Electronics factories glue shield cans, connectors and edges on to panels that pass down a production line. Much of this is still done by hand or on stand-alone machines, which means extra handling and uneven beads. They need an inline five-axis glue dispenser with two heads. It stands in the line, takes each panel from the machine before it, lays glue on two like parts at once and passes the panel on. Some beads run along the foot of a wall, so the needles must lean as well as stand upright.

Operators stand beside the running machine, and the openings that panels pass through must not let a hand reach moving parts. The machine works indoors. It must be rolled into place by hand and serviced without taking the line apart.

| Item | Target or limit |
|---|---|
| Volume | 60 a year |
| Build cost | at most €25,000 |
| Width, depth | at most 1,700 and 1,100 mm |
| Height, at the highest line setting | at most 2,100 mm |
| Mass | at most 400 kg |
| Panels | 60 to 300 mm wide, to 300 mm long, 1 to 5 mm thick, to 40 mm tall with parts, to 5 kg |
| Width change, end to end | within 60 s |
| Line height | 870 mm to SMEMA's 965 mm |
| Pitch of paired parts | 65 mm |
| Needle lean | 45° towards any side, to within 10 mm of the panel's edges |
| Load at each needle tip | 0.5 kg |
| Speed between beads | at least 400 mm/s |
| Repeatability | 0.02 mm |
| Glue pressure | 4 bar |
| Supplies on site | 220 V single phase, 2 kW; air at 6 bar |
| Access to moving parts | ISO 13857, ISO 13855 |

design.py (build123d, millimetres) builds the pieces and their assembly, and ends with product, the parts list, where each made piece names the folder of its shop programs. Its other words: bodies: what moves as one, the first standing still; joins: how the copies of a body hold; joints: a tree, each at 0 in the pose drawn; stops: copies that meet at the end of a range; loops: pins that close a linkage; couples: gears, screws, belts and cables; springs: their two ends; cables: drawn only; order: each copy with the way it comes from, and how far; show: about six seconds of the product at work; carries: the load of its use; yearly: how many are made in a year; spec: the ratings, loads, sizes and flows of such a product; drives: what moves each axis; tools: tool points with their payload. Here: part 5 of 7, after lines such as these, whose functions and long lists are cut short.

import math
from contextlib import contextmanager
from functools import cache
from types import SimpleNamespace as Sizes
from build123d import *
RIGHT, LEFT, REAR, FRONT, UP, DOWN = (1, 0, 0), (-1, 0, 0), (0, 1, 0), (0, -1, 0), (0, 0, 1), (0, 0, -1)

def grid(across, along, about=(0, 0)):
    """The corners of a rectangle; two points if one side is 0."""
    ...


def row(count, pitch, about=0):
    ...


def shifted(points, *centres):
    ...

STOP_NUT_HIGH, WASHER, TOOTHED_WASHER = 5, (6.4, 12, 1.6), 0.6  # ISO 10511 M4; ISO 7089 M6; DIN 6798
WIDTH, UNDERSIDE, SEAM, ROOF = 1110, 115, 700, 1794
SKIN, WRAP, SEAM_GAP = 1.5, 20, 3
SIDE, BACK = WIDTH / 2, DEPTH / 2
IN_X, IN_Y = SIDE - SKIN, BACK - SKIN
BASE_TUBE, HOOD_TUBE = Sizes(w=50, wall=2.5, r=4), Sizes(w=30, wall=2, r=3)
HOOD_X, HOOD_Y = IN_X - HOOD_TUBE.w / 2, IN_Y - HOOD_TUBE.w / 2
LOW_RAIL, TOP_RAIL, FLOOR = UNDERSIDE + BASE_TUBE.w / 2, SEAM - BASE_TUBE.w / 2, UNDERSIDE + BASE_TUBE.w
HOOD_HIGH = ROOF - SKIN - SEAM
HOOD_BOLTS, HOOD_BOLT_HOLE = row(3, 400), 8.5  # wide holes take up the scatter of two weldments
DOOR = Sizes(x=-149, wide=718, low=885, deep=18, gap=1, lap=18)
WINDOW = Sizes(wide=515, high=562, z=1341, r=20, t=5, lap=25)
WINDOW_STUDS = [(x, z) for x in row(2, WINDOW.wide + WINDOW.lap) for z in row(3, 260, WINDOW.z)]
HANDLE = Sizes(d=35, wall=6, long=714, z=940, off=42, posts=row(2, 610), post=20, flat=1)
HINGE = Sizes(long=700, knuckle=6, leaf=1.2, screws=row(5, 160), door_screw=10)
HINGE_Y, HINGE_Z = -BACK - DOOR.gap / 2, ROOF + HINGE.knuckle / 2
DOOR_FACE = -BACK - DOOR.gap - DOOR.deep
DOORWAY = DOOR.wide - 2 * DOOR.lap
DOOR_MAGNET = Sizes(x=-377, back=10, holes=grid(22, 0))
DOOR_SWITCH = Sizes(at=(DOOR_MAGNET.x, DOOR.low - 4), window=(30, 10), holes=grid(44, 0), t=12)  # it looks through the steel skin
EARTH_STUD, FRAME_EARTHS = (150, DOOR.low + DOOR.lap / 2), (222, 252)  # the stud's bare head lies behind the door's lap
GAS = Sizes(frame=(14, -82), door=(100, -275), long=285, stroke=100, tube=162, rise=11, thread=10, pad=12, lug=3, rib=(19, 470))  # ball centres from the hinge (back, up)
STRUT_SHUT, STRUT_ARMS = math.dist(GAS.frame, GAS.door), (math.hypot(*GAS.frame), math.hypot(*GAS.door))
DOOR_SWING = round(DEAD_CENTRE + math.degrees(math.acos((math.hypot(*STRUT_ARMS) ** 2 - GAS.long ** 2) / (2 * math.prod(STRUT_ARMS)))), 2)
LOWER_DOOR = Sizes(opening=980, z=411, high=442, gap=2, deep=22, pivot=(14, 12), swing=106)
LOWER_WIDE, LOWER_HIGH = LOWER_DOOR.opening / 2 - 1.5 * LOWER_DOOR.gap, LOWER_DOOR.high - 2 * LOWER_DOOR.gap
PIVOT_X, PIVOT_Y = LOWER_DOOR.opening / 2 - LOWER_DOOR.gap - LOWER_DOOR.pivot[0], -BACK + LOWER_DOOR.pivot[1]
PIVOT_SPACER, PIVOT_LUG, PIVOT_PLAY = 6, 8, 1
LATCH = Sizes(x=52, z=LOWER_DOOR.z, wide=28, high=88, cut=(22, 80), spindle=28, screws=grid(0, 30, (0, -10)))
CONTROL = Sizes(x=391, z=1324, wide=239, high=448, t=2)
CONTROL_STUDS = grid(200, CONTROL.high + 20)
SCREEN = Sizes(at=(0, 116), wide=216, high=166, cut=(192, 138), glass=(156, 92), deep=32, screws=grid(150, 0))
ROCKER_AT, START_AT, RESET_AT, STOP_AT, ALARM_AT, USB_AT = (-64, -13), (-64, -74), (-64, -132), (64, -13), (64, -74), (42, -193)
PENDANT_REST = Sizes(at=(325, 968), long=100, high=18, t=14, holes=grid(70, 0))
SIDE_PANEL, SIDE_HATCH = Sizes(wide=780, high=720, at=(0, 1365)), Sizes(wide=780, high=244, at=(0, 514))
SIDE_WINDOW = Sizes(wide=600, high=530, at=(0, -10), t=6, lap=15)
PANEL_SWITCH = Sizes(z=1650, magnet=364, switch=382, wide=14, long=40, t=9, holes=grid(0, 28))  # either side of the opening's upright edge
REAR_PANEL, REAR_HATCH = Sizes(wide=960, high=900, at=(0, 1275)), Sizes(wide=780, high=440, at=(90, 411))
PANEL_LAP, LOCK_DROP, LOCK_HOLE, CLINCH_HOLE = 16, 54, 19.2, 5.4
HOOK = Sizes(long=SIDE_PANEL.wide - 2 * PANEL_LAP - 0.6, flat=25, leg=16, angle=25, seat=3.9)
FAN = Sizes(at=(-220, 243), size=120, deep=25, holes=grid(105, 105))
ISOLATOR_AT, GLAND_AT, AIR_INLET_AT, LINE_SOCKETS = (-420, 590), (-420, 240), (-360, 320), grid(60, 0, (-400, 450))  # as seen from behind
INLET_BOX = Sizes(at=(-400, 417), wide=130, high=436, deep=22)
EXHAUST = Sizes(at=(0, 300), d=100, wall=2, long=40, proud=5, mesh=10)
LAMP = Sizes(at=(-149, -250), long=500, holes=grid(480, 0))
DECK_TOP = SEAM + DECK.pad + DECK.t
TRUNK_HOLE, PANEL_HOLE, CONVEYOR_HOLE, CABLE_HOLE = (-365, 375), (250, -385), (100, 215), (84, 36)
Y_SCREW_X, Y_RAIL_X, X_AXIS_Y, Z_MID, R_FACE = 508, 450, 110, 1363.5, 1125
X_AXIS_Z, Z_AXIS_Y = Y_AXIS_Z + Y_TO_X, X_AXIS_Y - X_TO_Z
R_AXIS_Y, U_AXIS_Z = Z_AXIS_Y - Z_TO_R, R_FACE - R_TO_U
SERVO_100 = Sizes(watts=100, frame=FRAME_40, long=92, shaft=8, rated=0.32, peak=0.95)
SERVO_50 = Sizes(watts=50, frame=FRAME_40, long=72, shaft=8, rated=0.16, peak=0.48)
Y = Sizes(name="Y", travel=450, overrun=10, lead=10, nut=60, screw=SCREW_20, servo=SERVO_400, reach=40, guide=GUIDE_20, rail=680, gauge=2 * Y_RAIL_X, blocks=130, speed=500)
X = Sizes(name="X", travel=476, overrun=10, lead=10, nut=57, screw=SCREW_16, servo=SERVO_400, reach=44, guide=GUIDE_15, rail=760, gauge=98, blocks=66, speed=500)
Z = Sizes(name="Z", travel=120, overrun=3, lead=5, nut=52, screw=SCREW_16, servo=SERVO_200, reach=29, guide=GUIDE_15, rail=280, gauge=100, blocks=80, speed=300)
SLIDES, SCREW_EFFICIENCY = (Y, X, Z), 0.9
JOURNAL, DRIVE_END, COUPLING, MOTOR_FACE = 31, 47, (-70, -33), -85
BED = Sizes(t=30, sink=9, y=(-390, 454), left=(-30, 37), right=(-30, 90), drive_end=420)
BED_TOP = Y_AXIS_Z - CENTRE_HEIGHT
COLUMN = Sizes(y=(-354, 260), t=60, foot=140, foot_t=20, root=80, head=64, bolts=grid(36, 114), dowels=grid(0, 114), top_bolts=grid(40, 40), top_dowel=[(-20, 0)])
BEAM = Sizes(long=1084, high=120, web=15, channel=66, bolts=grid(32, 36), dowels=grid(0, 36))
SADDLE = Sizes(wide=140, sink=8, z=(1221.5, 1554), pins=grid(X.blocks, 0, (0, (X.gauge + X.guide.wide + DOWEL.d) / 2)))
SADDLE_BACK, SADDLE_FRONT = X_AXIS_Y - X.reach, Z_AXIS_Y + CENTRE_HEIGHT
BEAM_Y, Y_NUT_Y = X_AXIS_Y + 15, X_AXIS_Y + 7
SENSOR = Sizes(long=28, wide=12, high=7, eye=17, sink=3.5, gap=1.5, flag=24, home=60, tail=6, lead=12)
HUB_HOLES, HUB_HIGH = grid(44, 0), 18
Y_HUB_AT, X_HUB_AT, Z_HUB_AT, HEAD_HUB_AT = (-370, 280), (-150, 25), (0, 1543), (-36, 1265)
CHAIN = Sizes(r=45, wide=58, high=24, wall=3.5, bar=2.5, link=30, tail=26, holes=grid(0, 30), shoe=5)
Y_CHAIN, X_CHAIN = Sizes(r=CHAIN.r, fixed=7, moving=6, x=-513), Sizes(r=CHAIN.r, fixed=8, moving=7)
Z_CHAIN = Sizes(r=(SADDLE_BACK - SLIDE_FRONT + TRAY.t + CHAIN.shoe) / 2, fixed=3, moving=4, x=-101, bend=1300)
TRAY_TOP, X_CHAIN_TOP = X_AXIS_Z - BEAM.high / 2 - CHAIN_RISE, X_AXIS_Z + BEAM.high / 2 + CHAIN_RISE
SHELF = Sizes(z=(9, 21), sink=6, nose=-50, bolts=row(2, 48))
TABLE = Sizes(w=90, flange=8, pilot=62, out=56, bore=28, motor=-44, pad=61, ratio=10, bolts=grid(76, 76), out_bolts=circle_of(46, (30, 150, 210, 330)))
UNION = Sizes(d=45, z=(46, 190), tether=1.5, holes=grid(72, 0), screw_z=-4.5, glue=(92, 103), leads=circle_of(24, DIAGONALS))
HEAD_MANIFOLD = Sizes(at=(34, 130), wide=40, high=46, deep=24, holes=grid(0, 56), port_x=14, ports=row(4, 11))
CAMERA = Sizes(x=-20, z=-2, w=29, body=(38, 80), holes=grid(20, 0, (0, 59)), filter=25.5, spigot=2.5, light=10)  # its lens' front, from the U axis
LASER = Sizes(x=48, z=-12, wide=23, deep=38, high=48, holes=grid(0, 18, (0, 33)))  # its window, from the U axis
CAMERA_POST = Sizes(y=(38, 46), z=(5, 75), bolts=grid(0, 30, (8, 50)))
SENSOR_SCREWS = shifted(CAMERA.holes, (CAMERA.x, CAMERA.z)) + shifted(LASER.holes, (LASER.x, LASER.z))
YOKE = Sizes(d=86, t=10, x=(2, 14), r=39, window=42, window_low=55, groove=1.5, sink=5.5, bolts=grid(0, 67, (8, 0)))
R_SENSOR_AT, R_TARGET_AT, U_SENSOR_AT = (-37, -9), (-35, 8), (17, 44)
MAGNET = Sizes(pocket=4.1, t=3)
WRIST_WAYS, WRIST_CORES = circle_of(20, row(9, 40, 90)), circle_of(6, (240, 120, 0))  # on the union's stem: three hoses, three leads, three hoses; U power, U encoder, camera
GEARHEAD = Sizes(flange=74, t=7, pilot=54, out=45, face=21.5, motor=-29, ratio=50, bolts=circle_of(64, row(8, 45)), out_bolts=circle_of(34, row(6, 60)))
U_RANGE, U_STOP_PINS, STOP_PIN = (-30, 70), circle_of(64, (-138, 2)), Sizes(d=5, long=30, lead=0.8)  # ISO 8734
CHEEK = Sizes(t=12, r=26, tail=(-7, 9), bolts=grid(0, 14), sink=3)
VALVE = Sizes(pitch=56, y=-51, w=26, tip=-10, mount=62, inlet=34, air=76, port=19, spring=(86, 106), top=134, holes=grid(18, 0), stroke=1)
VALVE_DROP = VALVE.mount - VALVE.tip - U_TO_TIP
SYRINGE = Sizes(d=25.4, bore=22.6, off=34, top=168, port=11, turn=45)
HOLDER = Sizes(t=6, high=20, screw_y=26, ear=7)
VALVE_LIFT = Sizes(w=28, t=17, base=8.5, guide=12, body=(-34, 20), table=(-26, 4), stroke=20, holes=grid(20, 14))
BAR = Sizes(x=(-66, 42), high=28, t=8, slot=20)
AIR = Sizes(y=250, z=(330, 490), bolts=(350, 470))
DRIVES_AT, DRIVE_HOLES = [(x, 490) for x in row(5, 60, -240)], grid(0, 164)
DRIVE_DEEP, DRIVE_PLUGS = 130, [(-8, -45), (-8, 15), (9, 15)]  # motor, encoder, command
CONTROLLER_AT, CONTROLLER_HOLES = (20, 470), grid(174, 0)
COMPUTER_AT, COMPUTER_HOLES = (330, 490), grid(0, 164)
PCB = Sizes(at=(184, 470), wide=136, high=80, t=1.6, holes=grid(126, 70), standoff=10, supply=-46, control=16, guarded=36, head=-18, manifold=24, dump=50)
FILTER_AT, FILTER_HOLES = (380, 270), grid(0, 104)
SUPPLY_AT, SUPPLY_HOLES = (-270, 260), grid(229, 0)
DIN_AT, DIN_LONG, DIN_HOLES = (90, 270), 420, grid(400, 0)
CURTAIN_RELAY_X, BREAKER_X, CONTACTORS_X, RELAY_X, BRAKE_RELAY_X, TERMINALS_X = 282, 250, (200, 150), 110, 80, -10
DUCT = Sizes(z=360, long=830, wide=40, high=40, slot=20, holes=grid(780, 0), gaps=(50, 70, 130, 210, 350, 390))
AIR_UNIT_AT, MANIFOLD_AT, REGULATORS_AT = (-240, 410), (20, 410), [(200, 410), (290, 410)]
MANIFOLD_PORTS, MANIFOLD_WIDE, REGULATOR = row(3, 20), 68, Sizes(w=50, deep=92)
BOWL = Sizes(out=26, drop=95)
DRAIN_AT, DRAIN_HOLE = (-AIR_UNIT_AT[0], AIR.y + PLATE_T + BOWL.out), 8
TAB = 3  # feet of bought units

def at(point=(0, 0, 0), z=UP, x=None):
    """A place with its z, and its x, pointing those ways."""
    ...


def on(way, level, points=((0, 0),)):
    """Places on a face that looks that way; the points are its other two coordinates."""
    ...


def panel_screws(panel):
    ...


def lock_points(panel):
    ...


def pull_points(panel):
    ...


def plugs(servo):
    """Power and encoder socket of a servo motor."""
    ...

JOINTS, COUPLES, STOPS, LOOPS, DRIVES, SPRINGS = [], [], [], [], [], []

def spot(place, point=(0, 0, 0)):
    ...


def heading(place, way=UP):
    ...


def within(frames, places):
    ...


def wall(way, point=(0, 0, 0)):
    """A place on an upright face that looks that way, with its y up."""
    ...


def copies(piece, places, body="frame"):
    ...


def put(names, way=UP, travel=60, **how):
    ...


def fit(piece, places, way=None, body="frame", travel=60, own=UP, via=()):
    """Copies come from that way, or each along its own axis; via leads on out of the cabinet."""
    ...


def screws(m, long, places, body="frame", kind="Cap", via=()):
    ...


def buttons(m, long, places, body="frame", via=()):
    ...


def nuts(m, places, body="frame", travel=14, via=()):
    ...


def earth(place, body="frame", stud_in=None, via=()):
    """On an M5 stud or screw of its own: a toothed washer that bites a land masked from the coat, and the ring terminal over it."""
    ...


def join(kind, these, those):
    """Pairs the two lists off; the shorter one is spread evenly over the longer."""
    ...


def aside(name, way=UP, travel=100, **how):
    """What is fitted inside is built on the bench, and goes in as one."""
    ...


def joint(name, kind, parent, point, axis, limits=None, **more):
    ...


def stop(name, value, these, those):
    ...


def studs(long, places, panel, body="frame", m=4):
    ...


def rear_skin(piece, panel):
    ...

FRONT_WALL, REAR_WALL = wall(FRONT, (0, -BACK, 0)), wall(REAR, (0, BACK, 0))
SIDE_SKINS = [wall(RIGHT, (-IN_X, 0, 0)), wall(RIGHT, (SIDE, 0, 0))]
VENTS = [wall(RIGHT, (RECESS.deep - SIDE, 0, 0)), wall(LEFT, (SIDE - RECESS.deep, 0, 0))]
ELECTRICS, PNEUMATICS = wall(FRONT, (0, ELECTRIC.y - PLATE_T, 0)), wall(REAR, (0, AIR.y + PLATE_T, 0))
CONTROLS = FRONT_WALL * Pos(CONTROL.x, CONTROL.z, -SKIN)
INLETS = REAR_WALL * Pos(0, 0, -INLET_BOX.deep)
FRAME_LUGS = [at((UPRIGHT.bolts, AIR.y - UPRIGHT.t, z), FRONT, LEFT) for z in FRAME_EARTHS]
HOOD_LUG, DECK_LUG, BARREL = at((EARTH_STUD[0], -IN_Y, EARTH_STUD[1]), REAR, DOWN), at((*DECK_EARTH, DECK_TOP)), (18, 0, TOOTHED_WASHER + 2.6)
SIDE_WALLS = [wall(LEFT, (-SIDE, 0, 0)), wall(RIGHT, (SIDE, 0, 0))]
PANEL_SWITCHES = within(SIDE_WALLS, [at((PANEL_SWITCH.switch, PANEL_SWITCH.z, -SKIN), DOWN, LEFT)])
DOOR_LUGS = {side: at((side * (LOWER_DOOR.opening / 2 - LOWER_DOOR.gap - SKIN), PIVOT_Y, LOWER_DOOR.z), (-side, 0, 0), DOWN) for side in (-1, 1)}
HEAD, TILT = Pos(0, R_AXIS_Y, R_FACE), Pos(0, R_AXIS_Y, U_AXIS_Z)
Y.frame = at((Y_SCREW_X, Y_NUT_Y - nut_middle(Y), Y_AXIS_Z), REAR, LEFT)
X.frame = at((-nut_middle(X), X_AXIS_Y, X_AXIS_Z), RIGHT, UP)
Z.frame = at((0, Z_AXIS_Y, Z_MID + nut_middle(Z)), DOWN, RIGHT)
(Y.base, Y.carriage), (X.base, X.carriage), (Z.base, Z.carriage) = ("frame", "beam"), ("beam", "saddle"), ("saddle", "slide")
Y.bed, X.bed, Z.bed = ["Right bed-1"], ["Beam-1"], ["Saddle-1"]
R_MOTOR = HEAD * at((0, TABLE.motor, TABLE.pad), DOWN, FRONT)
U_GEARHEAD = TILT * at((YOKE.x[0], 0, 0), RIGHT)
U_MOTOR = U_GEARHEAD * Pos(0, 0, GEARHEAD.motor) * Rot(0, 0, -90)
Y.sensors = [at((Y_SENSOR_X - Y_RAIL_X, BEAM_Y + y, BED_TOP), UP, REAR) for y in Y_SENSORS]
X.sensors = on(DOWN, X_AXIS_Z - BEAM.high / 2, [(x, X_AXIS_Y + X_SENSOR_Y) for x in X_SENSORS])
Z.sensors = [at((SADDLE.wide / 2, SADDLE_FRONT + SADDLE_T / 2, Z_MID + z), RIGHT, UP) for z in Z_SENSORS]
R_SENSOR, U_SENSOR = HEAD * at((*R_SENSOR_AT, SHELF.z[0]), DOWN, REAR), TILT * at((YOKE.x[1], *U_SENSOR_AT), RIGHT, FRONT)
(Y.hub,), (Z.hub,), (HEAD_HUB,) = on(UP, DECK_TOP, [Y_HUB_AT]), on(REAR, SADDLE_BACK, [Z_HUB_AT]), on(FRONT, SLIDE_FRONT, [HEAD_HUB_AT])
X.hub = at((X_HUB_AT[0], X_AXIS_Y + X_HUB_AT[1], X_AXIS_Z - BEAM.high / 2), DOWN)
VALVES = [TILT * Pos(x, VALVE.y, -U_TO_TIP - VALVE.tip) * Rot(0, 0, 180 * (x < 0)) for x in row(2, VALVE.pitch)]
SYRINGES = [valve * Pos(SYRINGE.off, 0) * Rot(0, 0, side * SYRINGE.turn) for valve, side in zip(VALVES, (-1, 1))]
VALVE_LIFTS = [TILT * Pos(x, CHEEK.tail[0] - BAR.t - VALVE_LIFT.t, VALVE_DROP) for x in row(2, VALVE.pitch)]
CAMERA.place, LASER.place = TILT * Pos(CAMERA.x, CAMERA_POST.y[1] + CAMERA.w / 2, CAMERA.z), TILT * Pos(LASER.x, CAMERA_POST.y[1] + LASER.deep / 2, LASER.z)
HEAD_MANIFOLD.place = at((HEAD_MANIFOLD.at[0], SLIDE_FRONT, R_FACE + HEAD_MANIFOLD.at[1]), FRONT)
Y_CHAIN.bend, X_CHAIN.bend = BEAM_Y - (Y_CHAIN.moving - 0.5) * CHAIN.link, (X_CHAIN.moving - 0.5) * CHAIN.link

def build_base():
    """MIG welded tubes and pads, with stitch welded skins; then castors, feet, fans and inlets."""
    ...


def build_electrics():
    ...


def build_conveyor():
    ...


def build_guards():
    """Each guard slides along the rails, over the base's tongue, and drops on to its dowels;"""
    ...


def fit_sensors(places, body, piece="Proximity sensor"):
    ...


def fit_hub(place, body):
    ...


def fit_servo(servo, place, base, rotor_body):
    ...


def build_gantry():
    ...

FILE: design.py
def build_head():
    housing, output, pinion = put(copies("Rotary table housing", HEAD, "slide") + copies("Rotary table output", HEAD, "yoke") + copies("Rotary table pinion", HEAD * Pos(0, TABLE.motor), "R rotor"), UP, 300)
    screws(5, 16, within(HEAD, on(UP, SHELF.z[1] + TABLE.flange, TABLE.bolts)), "slide")
    fit_hub(HEAD_HUB, "slide")
    fit("Head manifold", HEAD_MANIFOLD.place, body="slide")
    screws(4, 10, within(HEAD_MANIFOLD.place, on(UP, TAB, HEAD_MANIFOLD.holes)), "slide")
    stator, rotor = fit_servo(SERVO_100, R_MOTOR, "slide", "R rotor")
    join("clamp", [pinion], [rotor])
    joint("R", "hinge", "slide", spot(HEAD), UP, [-180, 180], moves="yoke")
    joint("R rotor", "hinge", "slide", spot(R_MOTOR), UP)
    COUPLES.append({"follows": "R rotor", "drive": "R", "ratio": -TABLE.ratio, "between": [pinion, output], "unit": True})
    DRIVES.append({"joint": "R", "by": [stator, rotor], "rated": 2.5, "peak": 7.6, "speed": 360})

    with aside("yoke", DOWN, 30):
        arm = fit("Yoke arm", TILT, body="yoke")
        pins = fit("Stop pin", within(TILT, on(RIGHT, YOKE.x[0], U_STOP_PINS)), body="yoke")
        disc = fit("Yoke disc", HEAD, body="yoke")
        screws(5, 16, within(HEAD, on(UP, 1 - YOKE.sink, YOKE.bolts)), "yoke")
        join("press", pins, arm)
        join("glue", fit("Magnet 4x3", HEAD * Pos(*R_TARGET_AT, 1 - MAGNET.t), body="yoke"), disc)
        fit_sensors([U_SENSOR], "yoke", "Hall sensor")
    screws(4, 16, within(HEAD, on(DOWN, -YOKE.t, TABLE.out_bolts)), "yoke")
    put(copies("Rotary union stator", HEAD, "slide") + copies("Rotary union rotor", HEAD, "yoke"), UP, 200)
    screws(4, 8, within(HEAD, on(UP, UNION.z[0] + UNION.tether, UNION.holes)), "slide")
    screws(4, 10, HEAD * at((0.05 - TABLE.bore / 2 - 10, 0, UNION.screw_z), LEFT), "yoke", "Set", [(-YOKE.d / 2, 0, 0)])
    housing, output, wave = put(copies("Gearhead housing", U_GEARHEAD, "yoke") + copies("Gearhead output", U_GEARHEAD, "valves") + copies("Wave generator", U_GEARHEAD, "U rotor"), LEFT)
    screws(3, 16, within(U_GEARHEAD, on(DOWN, -GEARHEAD.t, GEARHEAD.bolts)), "yoke")
    stator, rotor = fit_servo(SERVO_50, U_MOTOR, "yoke", "U rotor")
    join("clamp", [wave], [rotor])
    joint("U", "hinge", "yoke", spot(U_GEARHEAD), RIGHT, U_RANGE, moves="valves")
    joint("U rotor", "hinge", "yoke", spot(U_MOTOR), RIGHT)
    COUPLES.append({"follows": "U rotor", "drive": "U", "ratio": -GEARHEAD.ratio, "between": [wave, output], "unit": True})
    DRIVES.append({"joint": "U", "by": [stator, rotor], "rated": 5, "peak": 16, "speed": 180})

    cheek_at = TILT * Pos(VALVE.pitch / 2, 0)
    with aside("tilt cheek", RIGHT, 60):
        cheek = fit("Tilt cheek", cheek_at, RIGHT, "valves")
        join("glue", fit("Magnet 4x3", cheek_at * at((MAGNET.t - CHEEK.t / 2, 0, U_SENSOR_AT[1]), LEFT), body="valves"), cheek)
    screws(3, 16, within(cheek_at, on(RIGHT, CHEEK.t / 2, GEARHEAD.out_bolts)), "valves")
    for end, pin in zip(U_RANGE, pins):
        stop("U", end, cheek, [pin])
    with aside("valve bar", FRONT, 80):
        fit("Valve bar", TILT * Pos(0, CHEEK.tail[0], VALVE_DROP), body="valves")
        for k, place in enumerate(VALVE_LIFTS):
            lift = f"valve lift {k + 1}"
            case, table = put(copies("Valve lift body", place, "valves") + copies("Valve lift table", place, lift), FRONT)
            screws(4, 16, within(place, on(REAR, VALVE_LIFT.t + BAR.t, VALVE_LIFT.holes)), "valves")
            joint(lift, "slide", "valves", spot(place, (0, 6, 0)), UP, [0, VALVE_LIFT.stroke])
            for end in (0, VALVE_LIFT.stroke):
                stop(lift, end, [table], [case])
            DRIVES.append({"joint": lift, "by": [case, table], "rated": 15, "peak": 20, "speed": 200})  # the spring's lift; 6 bar holds it down with 27 N
    screws(4, 20, within(cheek_at, on(REAR, CHEEK.tail[1] - CHEEK.sink, shifted(CHEEK.bolts, (0, VALVE_DROP)))), "valves")
    with aside("camera post", REAR, 60):
        fit("Camera post", TILT, body="yoke")
        fit("Camera", CAMERA.place, REAR, "yoke")
        fit("Height sensor", LASER.place, REAR, "yoke")
        screws(3, 12, within(TILT, on(FRONT, CAMERA_POST.y[0], SENSOR_SCREWS)), "yoke")
        fit("Ring light", CAMERA.place, DOWN, "yoke")
    screws(4, 16, within(TILT, on(REAR, CAMERA_POST.y[1], CAMERA_POST.bolts)), "yoke")
    for k, valve in enumerate(VALVES):
        lift, needle, middle = f"valve lift {k + 1}", f"needle {k + 1}", Pos(*spot(valve, (0, 0, VALVE.mount)))
        holder_at = middle * Rot(0, 180 * (k == 0), 0)
        holder = fit("Syringe holder", holder_at, FRONT, lift)
        with aside(f"valve {k + 1}", FRONT, 60):
            body = fit("Valve body", valve, body=lift)
            nozzle = fit("Nozzle nut", valve, DOWN, lift)
            piston = fit("Valve needle", valve, body=needle, travel=100)
            spring = fit("Valve spring", valve * Pos(0, 0, VALVE.spring[0]), body=lift)
            adjuster = fit("Stroke adjuster", valve, body=lift)
            elbow = fit("Feed elbow", valve * Pos(0, 0, VALVE.inlet), body=lift, own=RIGHT)
            join("press", fit("Dispensing tip", valve, DOWN, lift), nozzle)  # tip and syringe twist into Luer locks
        screws(3, 40, within(middle, on(FRONT, -VALVE.w / 2, VALVE.holes)), lift)
        syringe = fit("Syringe", SYRINGES[k], body=lift, travel=40)
        join("press", syringe, elbow)
        join("clamp", holder, syringe)
        screws(3, 16, holder_at * at((SYRINGE.off + HOLDER.ear, HOLDER.screw_y, 0), RIGHT), lift)
        fit("Syringe cap", SYRINGES[k] * Pos(0, 0, SYRINGE.top), body=lift, travel=15)  # it seals with an O-ring and twists under the barrel's flange
        joint(needle, "slide", lift, spot(valve, (0, 0, VALVE.mount)), UP, [0, VALVE.stroke])
        stop(needle, 0, piston, nozzle)
        stop(needle, VALVE.stroke, piston, adjuster)
        SPRINGS.append({"copy": spring[0], "from": [needle, spot(valve, (0, 0, VALVE.spring[0]))], "to": [lift, spot(valve, (0, 0, VALVE.spring[1]))]})
        DRIVES.append({"joint": needle, "by": body + piston, "rated": 110, "peak": 140, "speed": 100})


def fit_guard_sensor(piece, place, skin):
    studs(15, within(place, on(UP, -SKIN, PANEL_SWITCH.holes)), skin)
    fit(piece, place)
    nuts(4, within(place, on(UP, PANEL_SWITCH.t, PANEL_SWITCH.holes)))


def build_hood():
    """Welded like the base, lowered over the finished gantry, and drawn forward once its rear sill is under the beds."""
    middle, sill_z, top_z = SEAM + HOOD_HIGH / 2, SEAM + HOOD_TUBE.w / 2, ROOF - SKIN - HOOD_TUBE.w / 2
    with aside("hood", path=[(0, 0, 100), (0, HOOD_TUBE.w, 0), (0, 0, 900)]):
        posts = fit("Hood post", [at((x, y, middle), RIGHT, UP) for x, y in grid(2 * HOOD_X, 2 * HOOD_Y)], UP)
        sills = fit("Hood sill", on(UP, sill_z, grid(0, 2 * HOOD_Y)), DOWN)
        tops = fit("Hood lintel", Pos(0, -HOOD_Y, top_z)) + fit("Hood rear rail", Pos(0, HOOD_Y, top_z))
        cross = fit("Hood cross rail", [Pos(x, 0, top_z) * Rot(0, 0, 90) for x in row(2, 2 * HOOD_X)])
        jambs = fit("Door jamb", [at((x, -HOOD_Y, middle), RIGHT, UP) for x in row(2, DOORWAY + HOOD_TUBE.w, DOOR.x)], FRONT)
        for k, rails in enumerate((sills, tops)):
            join("weld", rails + rails, posts)
            join("weld", cross, posts[k::2])
            join("weld", jambs, rails[:1])
        join("weld", fit("Strut pad", [at((x, HINGE_Y + GAS.frame[0], HINGE_Z + GAS.frame[1]), way) for x, way in zip(row(2, DOORWAY, DOOR.x), (RIGHT, LEFT))]), jambs)
        join("crimp", fit("Rivet nut M4", on(UP, ROOF - SKIN, [(DOOR.x + x, -HOOD_Y) for x in HINGE.screws])), tops[:1])
        roof = fit("Roof", Pos(0, 0, ROOF))
        join("weld", roof, tops + cross + fit("Exhaust collar", Pos(*EXHAUST.at, ROOF + EXHAUST.proud)))
        join("weld", fit("Exhaust grille", Pos(*EXHAUST.at, ROOF + EXHAUST.proud - EXHAUST.long), DOWN), ["Exhaust collar-1"])
        for k, skin in enumerate((fit("Hood front", FRONT_WALL), rear_skin("Hood rear", REAR_PANEL))):
            join("weld", skin, [sills[k], tops[k], *posts[k::2], *jambs * (k == 0)])
        for k, way in enumerate((LEFT, RIGHT)):
            join("weld", fit("Hood side", SIDE_SKINS[k], way), [cross[k], *posts[2 * k:2 * k + 2]])
        lamp = at((*LAMP.at, ROOF - SKIN), DOWN)
        studs(12, within(lamp, on(UP, -SKIN, LAMP.holes)), roof)
        fit("Work lamp", lamp)
        nuts(4, within(lamp, on(UP, TAB, LAMP.holes)))
        switch = FRONT_WALL * at((*DOOR_SWITCH.at, -SKIN), DOWN)
        studs(20, within(switch, on(UP, -SKIN, DOOR_SWITCH.holes)), ["Hood front-1"])
        fit("Door switch", switch)
        nuts(4, within(switch, on(UP, DOOR_SWITCH.t, DOOR_SWITCH.holes)))
        for k, switch in enumerate(PANEL_SWITCHES):
            fit_guard_sensor("Panel switch", switch, [f"Hood side-{k + 1}"])
        earth(HOOD_LUG, stud_in=["Hood front-1"])
        rest = FRONT_WALL * Pos(*PENDANT_REST.at)
        fit("Pendant rest", rest)
        screws(4, 8, within(rest, on(DOWN, -SKIN, PENDANT_REST.holes)))
        studs(12, within(CONTROLS, on(DOWN, SKIN, CONTROL_STUDS)), ["Hood front-1"])
        plate = fit("Control plate", CONTROLS, REAR)
        nuts(4, within(CONTROLS, on(DOWN, -CONTROL.t, CONTROL_STUDS)))
        screen, mushroom = CONTROLS * Pos(*SCREEN.at), CONTROLS * Pos(*STOP_AT)
        case, glass = put(copies("Touchscreen", screen) + copies("Screen glass", screen), FRONT)
        join("glue", [glass], [case])
        fit("Screen clamp", screen, REAR)
        screws(4, 10, within(screen, on(DOWN, -SCREEN.deep - TAB, SCREEN.screws)))
        fit("Stop legend", mushroom)
        put(copies("Stop button body", mushroom) + copies("Stop button head", mushroom), FRONT)
        fit("Stop contacts", mushroom, REAR)
        for head, contacts, point in (("Start button", "Start contacts", START_AT), ("Reset switch", "Reset contacts", RESET_AT), ("Alarm lamp", "Alarm terminals", ALARM_AT)):
            fit(head, CONTROLS * Pos(*point))
            fit(contacts, CONTROLS * Pos(*point), REAR)
        join("snap", fit("Power rocker", CONTROLS * Pos(*ROCKER_AT)) + fit("USB socket", CONTROLS * Pos(*USB_AT)), plate)
    for inward in (1, -1):  # through the side openings
        holes = on(UP, SEAM + HOOD_TUBE.wall, [(x, -inward * HOOD_Y) for x in HOOD_BOLTS])
        way_out = [(0, 0, 60), (0, 25 * inward, 0), (0, 0, 295), (0, 250 * inward, 0), (1000, 0, 0)]
        fit("Washer", holes, travel=18, via=way_out)
        screws(6, 16, within(holes, on(UP, WASHER[2])), via=way_out)


def build_main_door():
    face, pin = wall(FRONT, (DOOR.x, DOOR_FACE, 0)), Pos(DOOR.x, HINGE_Y, HINGE_Z)
    along = (0, GAS.door[0] - GAS.frame[0], GAS.door[1] - GAS.frame[1])
    sides = list(zip(row(2, DOORWAY - 2 * (GAS.pad + GAS.rise)), (RIGHT, LEFT)))
    with aside("main door", FRONT, 120):
        door = fit("Main door", face, body="door")
        lugs = [pin * at((x, *GAS.door), way, FRONT) * Pos(0, 0, -GAS.rise) for x, way in sides]
        join("weld", fit("Strut lug", lugs, REAR, "door"), door)  # spot welds
        studs(15, within(face, on(DOWN, 0, WINDOW_STUDS)), door, "door")
        fit("Window", face * Pos(0, WINDOW.z, -SKIN), REAR, "door")
        fit("Window strip", within(face, on(UP, -SKIN - WINDOW.t, [p for p in WINDOW_STUDS if p[1] == WINDOW.z])), REAR, "door")
        nuts(4, within(face, on(DOWN, -2 * SKIN - WINDOW.t, WINDOW_STUDS)), "door")
        posts = [(x, HANDLE.z) for x in HANDLE.posts]
        fit("Handle post", within(face, on(UP, 0, posts)), body="door")
        bar = face * at((0, HANDLE.z, HANDLE.off), DOWN)
        join("press", fit("Handle bar", bar, FRONT, "door"), fit("Handle plug", within(bar, on(LEFT, -HANDLE.long / 2) + on(RIGHT, HANDLE.long / 2)), body="door"))
        screws(5, 35, within(face, on(DOWN, -SKIN, posts)), "door")
        magnet = at((DOOR_MAGNET.x, DOOR_FACE + DOOR_MAGNET.back, DOOR.low), DOWN)
        fit("Door magnet", magnet, body="door")
        screws(3, 8, within(magnet, on(DOWN, -SKIN, DOOR_MAGNET.holes)), "door")
        put(copies("Roof hinge leaf", pin) + copies("Door hinge leaf", pin, "door"))
        points = [(DOOR.x + x, DOOR_FACE + HINGE.door_screw) for x in HINGE.screws]
        buttons(4, 8, on(UP, ROOF + HINGE.leaf, points), "door")
        nuts(4, on(DOWN, ROOF - SKIN, points), "door")
    buttons(4, 10, on(UP, ROOF + HINGE.leaf, [(DOOR.x + x, -HOOD_Y) for x in HINGE.screws]))
    # Short of their dead centre the springs hold the door shut; from about 25 degrees they just outweigh it, and they brake it over their whole stroke.
    joint("door", "hinge", "frame", spot(pin), LEFT, [0, DOOR_SWING], holds_by=["Gas spring rod-1", "Gas spring tube-1"])
    for k, (x, way) in enumerate(sides):
        top, low, barrel, plunger = pin * at((x, *GAS.frame), way, along), pin * at((x, *GAS.door), way, along), f"strut {k + 1}", f"strut rod {k + 1}"
        to_side = [(0, 100, -60), (-800 * way[0], 0, 0)]
        for ball, body in ((top, "frame"), (low, "door")):
            fit("Ball stud", ball, body=body, travel=20, via=to_side)
        nuts(6, low * at((0, 0, -GAS.rise - GAS.lug), DOWN), "door", 8, to_side)
        put(copies("Gas spring tube", top, barrel) + copies("Gas spring rod", low, plunger), path=[(20 * way[0], 0, 0), *to_side])
        joint(barrel, "hinge", "frame", spot(top), LEFT)
        joint(plunger, "slide", barrel, spot(low), heading(top, RIGHT), [round(GAS.long - STRUT_SHUT - s, 2) for s in (GAS.stroke, 0)])
        LOOPS.append({"between": [plunger, "door"], "at": spot(low), "axis": LEFT})
    stop("door", DOOR_SWING, ["Gas spring rod-1"], ["Gas spring tube-1"])


def build_panels():
    for name, side in (("left", -1), ("right", 1)):
        body, lever = f"{name} door", f"{name} latch"
        pivots = [at((side * PIVOT_X, PIVOT_Y, LOWER_DOOR.z - LOWER_HIGH / 2 - PIVOT_SPACER)), at((side * PIVOT_X, PIVOT_Y, LOWER_DOOR.z + LOWER_HIGH / 2 + PIVOT_SPACER + PIVOT_PLAY), DOWN)]
        latch = FRONT_WALL * Pos(side * LATCH.x, LATCH.z)
        spindle = latch * Pos(0, LATCH.spindle)
        fit("Pivot spacer", pivots, travel=20)
        with aside(body, FRONT):
            door = fit("Lower door", FRONT_WALL * Pos(side * (LOWER_WIDE + LOWER_DOOR.gap) / 2, LOWER_DOOR.z) * Rot(0, 0, 180 * (side < 0)), body=body)
            put(copies("Latch housing", latch, body) + copies("Latch lever", spindle, lever), FRONT)
            fit("Latch clamp", latch, REAR, body)
            buttons(4, 10, within(latch, on(DOWN, -17, LATCH.screws)), body)
            earth(DOOR_LUGS[side], body, door)
        for pivot, rise in zip(pivots, (300, -100)):
            fit("Shoulder screw", pivot, travel=25, via=[(0, 130, 0), (0, 0, rise), (side * 150, 0, 0)])
        fit("Latch cam", spindle * Rot(0, 0, 180 * (side > 0)), REAR, lever, 130, via=[(side * 600, 0, 0)])
        joint(body, "hinge", "frame", spot(pivots[0]), (0, 0, side), [0, LOWER_DOOR.swing], after={lever: 90}, holds_by="hand")
        joint(lever, "hinge", body, spot(spindle), (0, -side, 0), [0, 90], holds_by=[f"Latch lever-{(side + 3) // 2}", f"Latch housing-{(side + 3) // 2}"])
        stop(body, 0, door, ["Door mullion-1"])
        stop(body, LOWER_DOOR.swing, door, ["Base front-1"])
    for k, ((piece, panel), frame) in enumerate((cover, frame) for cover in (("Side hatch", SIDE_HATCH), ("Side panel", SIDE_PANEL)) for frame in SIDE_WALLS):
        place = frame * Pos(*panel.at)
        with aside(f"service panel {k + 1}", path=[(0, 0, 10), [40 * v for v in heading(place)]]):
            cover = fit(piece, place)
            join("weld", fit("Panel hook", place * Pos(0, PANEL_LAP + HOOK.seat - panel.high / 2), own=DOWN), cover)  # spot welds
            join("snap", fit("Panel pull", within(place, on(UP, SKIN, pull_points(panel)))), cover)
            if panel is SIDE_PANEL:
                fit_guard_sensor("Panel magnet", frame * at((PANEL_SWITCH.magnet, PANEL_SWITCH.z, 0), DOWN), cover)
                join("glue", fit("Side window", place * Pos(*SIDE_WINDOW.at, SKIN)), cover)  # acrylic foam tape
        locks = within(place, on(UP, SKIN, lock_points(panel)))
        fit("Panel lock", locks)
        for lock in locks:
            x, y, _ = spot(lock)
            fit("Panel lock cam", lock, travel=25, own=DOWN, via=[(0, 0, -45), (math.copysign(225, x) - x, 0, 0), (0, BACK + 40 - y, 0)])
    for piece, panel in (("Rear hatch", REAR_HATCH), ("Rear panel", REAR_PANEL)):
        fit(piece, REAR_WALL * Pos(*panel.at))
        buttons(4, 6, within(REAR_WALL, on(UP, SKIN, shifted(panel_screws(panel), panel.at))))


for stage_of_build in (build_base, build_electrics, build_conveyor, build_guards, build_gantry, build_head, build_hood, build_main_door, build_panels):
    stage_of_build()


# ---- Cables and hoses
CABLES = []
POWER, ENCODER, MULTICORE, DATA = (6, "#e8761c rubber"), (5, "#2f8f4e rubber"), (5, "grey rubber"), (5, "#3b62b8 rubber")
MAINS, LOW_VOLTS, LEAD, EARTH, HOSE = (6, "black rubber"), (4, "#27408b rubber"), (3, "black rubber"), (3.5, "#9cb82a rubber"), (4, "#58a8e0 plastic")
FEEDER, CONTROL_MAINS = (9, "black rubber"), (5, "black rubber")
LANE, OVER_PLATE, ON_DECK, ON_FLOOR, CHAIN_BEND = 6.2, 635, DECK_TOP + 4, FLOOR + 8, 51


def cable(kind, *route):
    """Straight runs between corners, rounded to 3.5 diameters or to a fourth number; a name in the route changes the body."""
    (d, finish), body, corners = kind, "frame", []
    for item in route:
        if isinstance(item, str):
            body = item
        else:
            corners.append((body, Vector(*item[:3]), (*item, 3.5 * d)[3]))
    legs = [b[1] - a[1] for a, b in zip(corners, corners[1:])]
    turns = [legs[0], *legs, legs[-1]]
    wanted = [c[2] * math.tan(math.radians(a.get_angle(b)) / 2) for c, a, b in zip(corners, turns, turns[1:])]
    room = [1, *[min(1, leg.length / (a + b + 1e-9)) for leg, a, b in zip(legs, wanted, wanted[1:])], 1]
    through = []
    for k, (body, point, _) in enumerate(corners):
        for way, side in ((turns[k].normalized(), -1), (turns[k + 1].normalized(), 1)):
            place = [round(v, 2) for v in point + way * side * wanted[k] * min(room[k:k + 2])]
            if not through or math.dist(place, through[-1][1]) > 1:
                through.append([body, place, [round(v, 4) for v in way]])
    CABLES.append({"d": d, "finish": finish, "through": through})


def plug(place, point=(0, 0, 0), way=UP, lead=30):
    """The last two points of a route: straight into a socket."""
    return [spot(place, tuple(Vector(point) + Vector(way) * lead)), spot(place, point)]


def on_plate(x, z, depth):
    return spot(ELECTRICS, (x, z, depth))


def from_top(x, depth, top=CONTROLLER_AT[1] + 55, z=OVER_PLATE - 12):
    """Up out of a unit, to where it clears the electrical plate."""
    return [on_plate(x, top, depth), on_plate(x, z, depth)]


def from_drive(k, socket):
    x, z = shifted([DRIVE_PLUGS[socket]], DRIVES_AT[k])[0]
    return [on_plate(x, z, DRIVE_DEEP), on_plate(x, z, DRIVE_DEEP + 45 - 15 * socket)]

def trunk(lane, layer):
    """One of the 8 x 2 lanes through the deck and the three chains."""
    y_run, x_run, z_run = TRAY_TOP + CHAIN.high / 2, X_AXIS_Z + (BEAM.high + CHAIN.high) / 2, SADDLE_BACK - CHAIN.high / 2
    y_end, x_end, z_end = Y_CHAIN.bend - CHAIN.r, X_CHAIN.bend + CHAIN.r, Z_CHAIN.bend - Z_CHAIN.r
    y_back, x_back, z_back, behind = y_run + 2 * CHAIN.r, x_run + 2 * CHAIN.r, z_run - 2 * Z_CHAIN.r, BEAM_Y + 60
    middle = [(TRUNK_HOLE[0], -60, OVER_PLATE), (*TRUNK_HOLE, OVER_PLATE), (*TRUNK_HOLE, 800), (Y_CHAIN.x, TRUNK_HOLE[1], 1000), (Y_CHAIN.x, TRUNK_HOLE[1], y_run),
              (Y_CHAIN.x, y_end, y_run, CHAIN_BEND), (Y_CHAIN.x, y_end, y_back, CHAIN_BEND),
              "beam", (Y_CHAIN.x, behind, y_back), (Y_CHAIN.x, behind, x_run), (Y_CHAIN.x, BEAM_Y, x_run), (x_end, BEAM_Y, x_run, CHAIN_BEND), (x_end, BEAM_Y, x_back, CHAIN_BEND),
              "saddle", (Z_CHAIN.x, BEAM_Y, x_back), (Z_CHAIN.x, z_run, x_back), (Z_CHAIN.x, z_run, z_end, CHAIN_BEND), (Z_CHAIN.x, z_back, z_end, CHAIN_BEND),
              "slide", (Z_CHAIN.x, z_back, 1480), (Z_CHAIN.x, z_back - 50, 1480), (Z_CHAIN.x, z_back - 50, 1390)]
    points = [Vector(*c[:3]) for c in middle if not isinstance(c, str)]
    ways = [(b - a).normalized() for a, b in zip(points, points[1:])]
    beside = [points[0] + Vector(row(8, LANE)[lane], 0, row(2, LANE)[layer])]
    for corner, way, onward in zip(points[1:], ways, ways[1:] + ways[-1:]):
        beside.append(beside[-1] + way * ((corner - beside[-1]).dot(way + onward) / way.dot(way + onward)))
    return [c if isinstance(c, str) else (*beside.pop(0), *c[3:]) for c in middle]


def through_deck(hole, lane, layer=0, above=ON_DECK, below=OVER_PLATE - 12):
    x, y = hole[0] + row(9, 7)[lane], hole[1] + 7 * layer
    return [(x, y, below), (x, y, above)]


def sensor_lead(place, lead=SENSOR.lead):
    return plug(place, (-SENSOR.tail, 0, SENSOR.high / 2), LEFT, lead)[::-1]


def to_slip_ring(k):
    return plug(HEAD, (*UNION.leads[k], UNION.z[1]), lead=30 + 6 * k)


def wire_axes():
    def to_motor(place, servo, socket):
        return plug(place, plugs(servo)[socket], REAR, 45 - 10 * socket)

    def off_saddle(lane, z):
        run = trunk(lane, 1)
        run = run[:run.index("saddle")]
        return [*run, "saddle", (-60, *run[-1][1:3]), (-60, run[-1][1], z)]

    for socket, kind in enumerate((POWER, ENCODER)):
        y, x, z = (to_motor(a.frame * Pos(0, 0, MOTOR_FACE), a.servo, socket) for a in SLIDES)
        down = Y_SCREW_X, -412 + 8 * socket
        start = from_drive(0, socket)
        cable(kind, *start, (*start[1][:2], 600 + 8 * socket), *through_deck(PANEL_HOLE, 8 - socket, -1, 780, 600 + 8 * socket), (*down, 800), (*down, y[0][2]), *y)

        def rise(k):
            start = from_drive(k, socket)
            return [*start, (*start[1][:2], OVER_PLATE)]

        run = trunk(1 - socket, 1)
        run = run[:run.index("beam") + 3]
        cable(kind, *rise(1), *run, (run[-1][0], x[0][1], run[-1][2]), *x)
        cable(kind, *rise(2), *off_saddle(2 + socket, z[0][2]), (-60, *z[0][1:]), *z)
        cable(kind, *rise(3), *trunk(6 - socket, 1), *to_motor(R_MOTOR, SERVO_100, socket))
        cable((5, kind[1]), *rise(4), *trunk(socket, 0), *to_slip_ring(1 + socket))

    cable(MULTICORE, *from_top(-52, 10), (-330, -60, OVER_PLATE - 12), (Y_HUB_AT[0], TRUNK_HOLE[1] - 11, OVER_PLATE - 12), (Y_HUB_AT[0], TRUNK_HOLE[1] - 11, DECK_TOP + 14), spot(Y.hub, (0, 10, 14)))
    run = trunk(7, 1)
    run = run[:run.index("beam") + 2]
    end = plug(X.hub, (0, -10, 7), FRONT, run[-1][1] - X.hub.position.Y - 10)
    cable(MULTICORE, *from_top(-45, 10), *run, (-Y_RAIL_X - 20, *end[0][1:]), *end)
    cable(MULTICORE, *from_top(-38, 10), *off_saddle(4, Z_HUB_AT[1]), *plug(Z.hub, (0, 0, HUB_HIGH), lead=44))
    cable(MULTICORE, *from_top(-31, 10), *trunk(2, 0), *plug(HEAD_HUB, (-11, 10, 10), REAR, 55))
    cable(DATA, *from_top(280, 30, COMPUTER_AT[1] + 75), *trunk(3, 0), *to_slip_ring(3))
    for k, across in enumerate(row(3, 10)):
        out, z = sensor_lead(Y.sensors[k]), BED_TOP - BED.t - 14 - 4 * k
        (x, y, _), down = out[1], COLUMN.y[1] + 30 + 4 * k
        cable(LEAD, *out, (x, y, z), (x, down, z), (x, down, DECK_TOP + 100), *plug(Y.hub, (across, 0, HUB_HIGH), lead=30))
        out, end = sensor_lead(X.sensors[k]), plug(X.hub, (across, 10, SENSOR.high / 2 + 4 * (k == 2)), REAR, 11)
        cable(LEAD, "beam", *out, (*(out[1][0] - 20, *end[0][1:]),) if k else (out[1][0], end[1][1], end[0][2]), *end)
        out, x = sensor_lead(Z.sensors[k]), SADDLE.wide / 2 + 33 - 4 * k
        y = SADDLE_BACK + 14 - 4 * k
        cable(LEAD, "saddle", *out, (x, *out[1][1:]), (x, y, Z_HUB_AT[1] + 7), (16, y, Z_HUB_AT[1] + 7))
    out, end = sensor_lead(R_SENSOR), plug(HEAD_HUB, (-8, 0, HUB_HIGH), lead=20)
    cable(LEAD, "slide", *out, (-76, *out[1][1:]), (-76, out[1][1], end[0][2]), *end)
    cable(MULTICORE, "slide", *plug(HEAD_HUB, (11, 10, 10), REAR, 70)[::-1], *to_slip_ring(0))


def wire_head():
    """Every line ends on the rotary union's stator, and starts again from its stem."""
    def from_stem(point, z, *corners):
        return ["yoke", spot(HEAD, (*point, -YOKE.t)), *[spot(HEAD, (*p, z)) for p in (point, *corners)]]

    def from_air_plate(start, lane):
        run = trunk(lane, 0)[1:]
        return [*start, (*run[0][:2], 570), *run]

    manifold, top = HEAD_MANIFOLD.place, HEAD_MANIFOLD.high / 2
    start = plug(PNEUMATICS, (MANIFOLD_AT[0] + MANIFOLD_WIDE / 2, MANIFOLD_AT[1], 22), RIGHT, 40)[::-1]
    cable((6, HOSE[1]), *from_air_plate([*start, (start[1][0], start[1][1] + 60, 560)], 6), *plug(manifold, (12, top, 5), REAR, 110))
    cable(MULTICORE, *from_top(PCB.at[0] + PCB.head, 16, PCB.at[1] + PCB.high / 2), *trunk(7, 0), *plug(manifold, (-12, top, 5), REAR, 100))
    for socket, kind in enumerate((POWER, ENCODER)):
        end = plug(U_MOTOR, plugs(SERVO_50)[socket], REAR, 19)
        cable((5, kind[1]), *from_stem(WRIST_CORES[socket], 8 * socket - 46, (-42, 22 + 4 * socket), (end[0][0], end[0][1] - R_AXIS_Y)), *end)
    cable(DATA, *from_stem(WRIST_CORES[2], -40, (35, 18)), *plug(CAMERA.place, (CAMERA.w / 2, 0, CAMERA.body[1] - 8), RIGHT, 40))
    for way, z, corner, end in ((3, -31, (28, 12), sensor_lead(U_SENSOR)[::-1]), (4, -23, (40, 20), plug(LASER.place, (0, 0, LASER.high))), (5, -23, (-41, 33), plug(CAMERA.place, (-21, 0, 0)))):
        cable(LEAD, *from_stem(WRIST_WAYS[way], z, corner, (end[0][0], end[0][1] - R_AXIS_Y)), *end)
    for k, side in enumerate((-1, 1)):
        start = plug(PNEUMATICS, (REGULATORS_AT[k][0], REGULATORS_AT[k][1] + REGULATOR.w / 2, 42), REAR, 70)[::-1]
        cable(HOSE, *from_air_plate(start, 5 - k), *plug(HEAD, (-UNION.d / 2, 0, UNION.glue[k]), LEFT, 66 - 6 * k))
        for z in HEAD_MANIFOLD.ports[k::2]:
            cable(HOSE, "slide", spot(manifold, (HEAD_MANIFOLD.port_x, z, HEAD_MANIFOLD.deep)),
                  *[spot(HEAD, (x, 0, HEAD_MANIFOLD.at[1] + z)) for x in (HEAD_MANIFOLD.at[0] + HEAD_MANIFOLD.port_x, UNION.d / 2)])
        lift, needle = plug(VALVE_LIFTS[k], (-side * VALVE_LIFT.w / 2, 13, -3 * side), (-side, 0, 0), 14), plug(VALVES[k], (-VALVE.port, 0, VALVE.air + 14), lead=15)
        ends = [("valves", [(0, R_AXIS_Y - 65 - 3 * side, lift[0][2]), *lift]), (f"valve lift {k + 1}", [(needle[0][0], R_AXIS_Y - 85, needle[0][2]), *needle]),
                (f"valve lift {k + 1}", plug(SYRINGES[k], (-6, 0, SYRINGE.top + SYRINGE.port), LEFT, 45))]
        for n, ((_, y), (body, end)) in enumerate(zip(WRIST_WAYS[::side], ends)):
            out = side * (29 + 5 * n)
            slack = spot(HEAD, (side * (4 + 11 * n), -86, -20))  # a loop that opens as the valves tilt and lift
            cable(HOSE, *from_stem(WRIST_WAYS[::side][n], -26, (out, y), (out, -30)), body, slack, *end)


def manifold_port(k, depth):
    return plug(PNEUMATICS, (MANIFOLD_AT[0] + MANIFOLD_PORTS[k], MANIFOLD_AT[1] + 30, depth), REAR, 75)[::-1]


def wire_cabinet():
    def ducted(kind, start, end, depth, lane):
        """From one unit to another by the slots of the duct; each end is (x, z)."""
        cable(kind, on_plate(*start, depth), on_plate(start[0], DUCT.z + lane, depth), on_plate(end[0], DUCT.z + lane, depth), on_plate(*end, depth))

    def below(x, depth, z=ON_FLOOR):
        return [on_plate(x, bottom, depth), on_plate(x, z, depth)]

    top, bottom, upper, rear = DIN_AT[1] + 42, DIN_AT[1] - 42, DRIVES_AT[0][1] - 75, -ISOLATOR_AT[0]
    inlet = BACK - INLET_BOX.deep
    cable(FEEDER, (rear, BACK + 40, GLAND_AT[1]), (rear, inlet - 55, GLAND_AT[1]), (rear, inlet - 55, ISOLATOR_AT[1] - 28))
    cable(FEEDER, *from_top(BREAKER_X - 5, 47, top, OVER_PLATE), (BREAKER_X - 5, inlet - 120, OVER_PLATE), *plug(INLETS, (*ISOLATOR_AT, -64), DOWN, 56))
    cable(FEEDER, *below(BREAKER_X, 25, 190), on_plate(FILTER_AT[0] - 14, 190, 25), on_plate(FILTER_AT[0] - 14, FILTER_AT[1] - 44, 25))
    ducted(FEEDER, (FILTER_AT[0] - 20, FILTER_AT[1] + 44), (CONTACTORS_X[0], top), 30, -12)
    cable(FEEDER, *below(CONTACTORS_X[0] + 10, 25, 190), *below(CONTACTORS_X[1] - 10, 25, 190)[::-1])
    ducted(FEEDER, (CONTACTORS_X[1] - 10, top), (60, top), 22, -12)
    ducted(FEEDER, (FILTER_AT[0] + 20, FILTER_AT[1] + 44), (40, top), 11, -12)
    ducted(MAINS, (-80, top), (-180, SUPPLY_AT[1] + 57.5), 18, -6)
    drive_top, last_drive = DRIVES_AT[0][1] + 75, DRIVES_AT[-1][0]
    ducted(CONTROL_MAINS, (-60, top), (last_drive, upper), 22, 0)
    cable(MULTICORE, *below(RELAY_X, 62, 196), *below(CURTAIN_RELAY_X, 62, 196)[::-1])  # 24 V and the safety relay's three outputs
    cable(MULTICORE, *from_top(CURTAIN_RELAY_X - 4, 77, top, 590), *from_top(last_drive + 8, 77, drive_top, 590)[::-1])
    for (x, _), (onward, _) in zip(DRIVES_AT, DRIVES_AT[1:]):
        for kind, depth in ((CONTROL_MAINS, 30), (MULTICORE, 70)):  # control supply, quick stop and both channels of safe torque off, from drive to drive
            cable(kind, *from_top(onward - 8, depth, drive_top, 590), *from_top(x + 8, depth, drive_top, 590)[::-1])
    for k, (x, z) in enumerate(DRIVES_AT):
        ducted(MAINS, (-20 * k, top), (x, upper), 11 + 6 * (k % 4), 6 - 6 * (k // 4))
        port = shifted(DRIVE_PLUGS[2:], (x, z))[0]
        source = [on_plate(port[0] + 60, port[1] - 12, DRIVE_DEEP + d) for d in (0, 62)] if k < 4 else [on_plate(-40, port[1] - 12, d) for d in (40, DRIVE_DEEP + 62)]
        cable(DATA, *source, *plug(ELECTRICS, (port[0], port[1] - 18, DRIVE_DEEP), lead=62))
    ducted(LOW_VOLTS, (-200, SUPPLY_AT[1] + 57.5), (20, top), 24, -6)
    ducted(LOW_VOLTS, (20, top), (80, upper), 18, 0)
    ducted(LOW_VOLTS, (40, top), (280, upper), 24, 0)
    cable(LOW_VOLTS, *below(CURTAIN_RELAY_X, 40, 196), *below(BRAKE_RELAY_X, 40, 196)[::-1])
    ducted(MULTICORE, (BRAKE_RELAY_X, top), (DRIVES_AT[2][0], upper), 36, 0)  # the relay's coil, and the switched pair that goes on in Z's cable
    ducted(LOW_VOLTS, (RELAY_X - 10, top), (PCB.at[0] + PCB.supply, PCB.at[1] - PCB.high / 2), 16, 6)
    ducted(LOW_VOLTS, (CURTAIN_RELAY_X - 2, top), (PCB.at[0] + PCB.guarded, PCB.at[1] - PCB.high / 2), 16, 6)  # for clamps, stop and lifts
    ducted(LOW_VOLTS, (60, top), (RELAY_X - 10, top), 31, 0)
    ducted(MULTICORE, (60, upper), (PCB.at[0] + PCB.control, PCB.at[1] - PCB.high / 2), 16, -5)
    ducted(MULTICORE, (RELAY_X + 10, top), (0, upper), 27, 6)
    for k, x in enumerate(CONTACTORS_X):  # coil and mirror contact
        cable(MULTICORE, *below(RELAY_X - 4 + 8 * k, 50, 196 + 8 * k), *below(x, 50, 196 + 8 * k)[::-1])
    cable(DATA, *from_top(94, 22, z=590), *from_top(270, 22, COMPUTER_AT[1] + 75, 590)[::-1])
    for k, fan in enumerate(within(VENTS, [Pos(FAN.at[0], FAN.at[1] - FAN.size / 2, FAN.deep / 2)])):
        (x, y, z), start = spot(fan), below(20 + 20 * k, 32)
        cable(LEAD, *start, (x, *start[1][1:]), (x, y, ON_FLOOR), (x, y, z))
    cable(EARTH, (rear, inlet - 18, GLAND_AT[1]), (rear, AIR.y + 80, GLAND_AT[1]), (rear - 90, AIR.y + 20, FRAME_EARTHS[1]), *plug(FRAME_LUGS[1], BARREL, RIGHT, 57))
    cable(EARTH, *below(-80, 14), (-80, AIR.y - 30, ON_FLOOR), *plug(FRAME_LUGS[0], BARREL, RIGHT, 40))
    for side, name in ((-1, "left door"), (1, "right door")):  # these hang along the doors' pivot lines
        start = below(-68 + 4 * side, 24)
        cable(EARTH, *start, (start[1][0], -300, ON_FLOOR), (side * 340, -380, ON_FLOOR), name, *plug(DOOR_LUGS[side], BARREL, RIGHT, 120))
    for k, point in enumerate(LINE_SOCKETS):
        end = plug(INLETS, (*point, -18), DOWN, 70)
        cable(MULTICORE, *from_top(87 - 7 * k, 10), (330 - 7 * k, end[0][1], OVER_PLATE - 12), (330 - 7 * k, end[0][1], 520 - 20 * k), *end)
    for x, end in ((PCB.at[0] + PCB.manifold, (MANIFOLD_AT[0], MANIFOLD_AT[1] + 34, 50)), (PCB.at[0] + PCB.dump, (AIR_UNIT_AT[0] - 52, AIR_UNIT_AT[1] + 27, 30))):
        cable(MULTICORE, *from_top(x, 16, PCB.at[1] + PCB.high / 2), *plug(PNEUMATICS, end, REAR, OVER_PLATE - 12 - end[1]))
    for k, end in enumerate([(AIR_UNIT_AT[0] + 52, AIR_UNIT_AT[1] + 27, 30)] + [(x + 12, z + REGULATOR.w / 2, 75) for x, z in REGULATORS_AT]):  # pressures, set and read
        cable(MULTICORE, *from_top(10 - 7 * k, 22), *plug(PNEUMATICS, end, REAR, OVER_PLATE - 12 - end[1]))

    main_air, (x, y, z) = (8, HOSE[1]), spot(PNEUMATICS, (*AIR_UNIT_AT, 22))
    cable(main_air, spot(INLETS, (*AIR_INLET_AT, -6)), (-AIR_INLET_AT[0], y, AIR_INLET_AT[1]), (-AIR_INLET_AT[0], y, z), (x + 65, y, z))
    cable(main_air, (x - 65, y, z), (MANIFOLD_WIDE / 2 - MANIFOLD_AT[0], y, z))
    cable(HOSE, (*DRAIN_AT, z - BOWL.drop), (*DRAIN_AT, FLOOR - 20))
    for k, (x, z) in enumerate(REGULATORS_AT):
        cable(HOSE, *manifold_port(2, 26 - 16 * k), *plug(PNEUMATICS, (x - 10, z + REGULATOR.w / 2, 26 - 12 * k), REAR, 80))


def wire_hood():
    def to_wall(lane, x, layer=0):
        return [*through_deck(PANEL_HOLE, lane, layer, 770), (x, near, 900)]

    near, relay = -BACK + 20, DIN_AT[1] + 42
    sources = [from_top(RELAY_X + 4, 50, relay), *[from_top(52 + 7 * k, 22) for k in range(4)]]
    for k, (kind, start, (u, v), edge) in enumerate(((LEAD, sources[0], RESET_AT, 11), (LEAD, sources[1], START_AT, 15), (LEAD, sources[2], ROCKER_AT, 10.85), (MULTICORE, sources[3], SCREEN.at, 0),
                                                     (MULTICORE, from_top(RELAY_X + 4, 60, relay), STOP_AT, -15), (LEAD, sources[4], ALARM_AT, -11), (DATA, from_top(300, 30, COMPUTER_AT[1] + 75), USB_AT, -9.85))):
        x = row(7, 5.5, CONTROL.x - 6)[k]
        end = [(x, near, CONTROL.z + v), (CONTROL.x + u + edge, near, CONTROL.z + v)] if edge else [(x, near, CONTROL.z + v - SCREEN.cut[1] / 2 + 0.5)]
        cable(kind, *start, *to_wall(k + 2, x), *end)
    x, z = CONTROL.x - CONTROL.wide / 2 - 25, ROOF - 14
    cable(LOW_VOLTS, *from_top(38, 22), *to_wall(1, x), (x, near, z - 90), (x, near + 40, z), (x, LAMP.at[1], z), (LAMP.at[0] + LAMP.long / 2 - 22, LAMP.at[1], z))
    for k, switch in enumerate(PANEL_SWITCHES):
        up, end = x - 12 + 6 * k, plug(switch, (0, PANEL_SWITCH.long / 2, PANEL_SWITCH.t / 2), REAR, 50)
        under_roof = [(up, near + 40, z)] * k + [(u, end[0][1], z) for u in (up, (2 * k - 1) * (HOOD_X - 50))]
        cable(LOW_VOLTS, *from_top(RELAY_X - 4, 52 + 8 * k, relay), *to_wall(k, up, -1), (up, near, z - 90), *under_roof, *end)
    sill = SEAM + HOOD_TUBE.w + 14
    cable(LOW_VOLTS, *from_top(RELAY_X + 4, 70, relay), *through_deck(PANEL_HOLE, 0, 0, sill), (150, -IN_Y + 6, sill), (DOOR_MAGNET.x, -IN_Y + 6, sill), (DOOR_MAGNET.x, -IN_Y + 6, DOOR_SWITCH.at[1] - 13))
    for x, lane, layer, lug in ((-86, 3, -1, HOOD_LUG), (-78, 1, 1, DECK_LUG)):
        cable(EARTH, on_plate(x, DIN_AT[1], 50), on_plate(x, DIN_AT[1], 70), on_plate(x, 612, 70), *through_deck(PANEL_HOLE, lane, layer, 750, 612), *plug(lug, BARREL, RIGHT, 25))
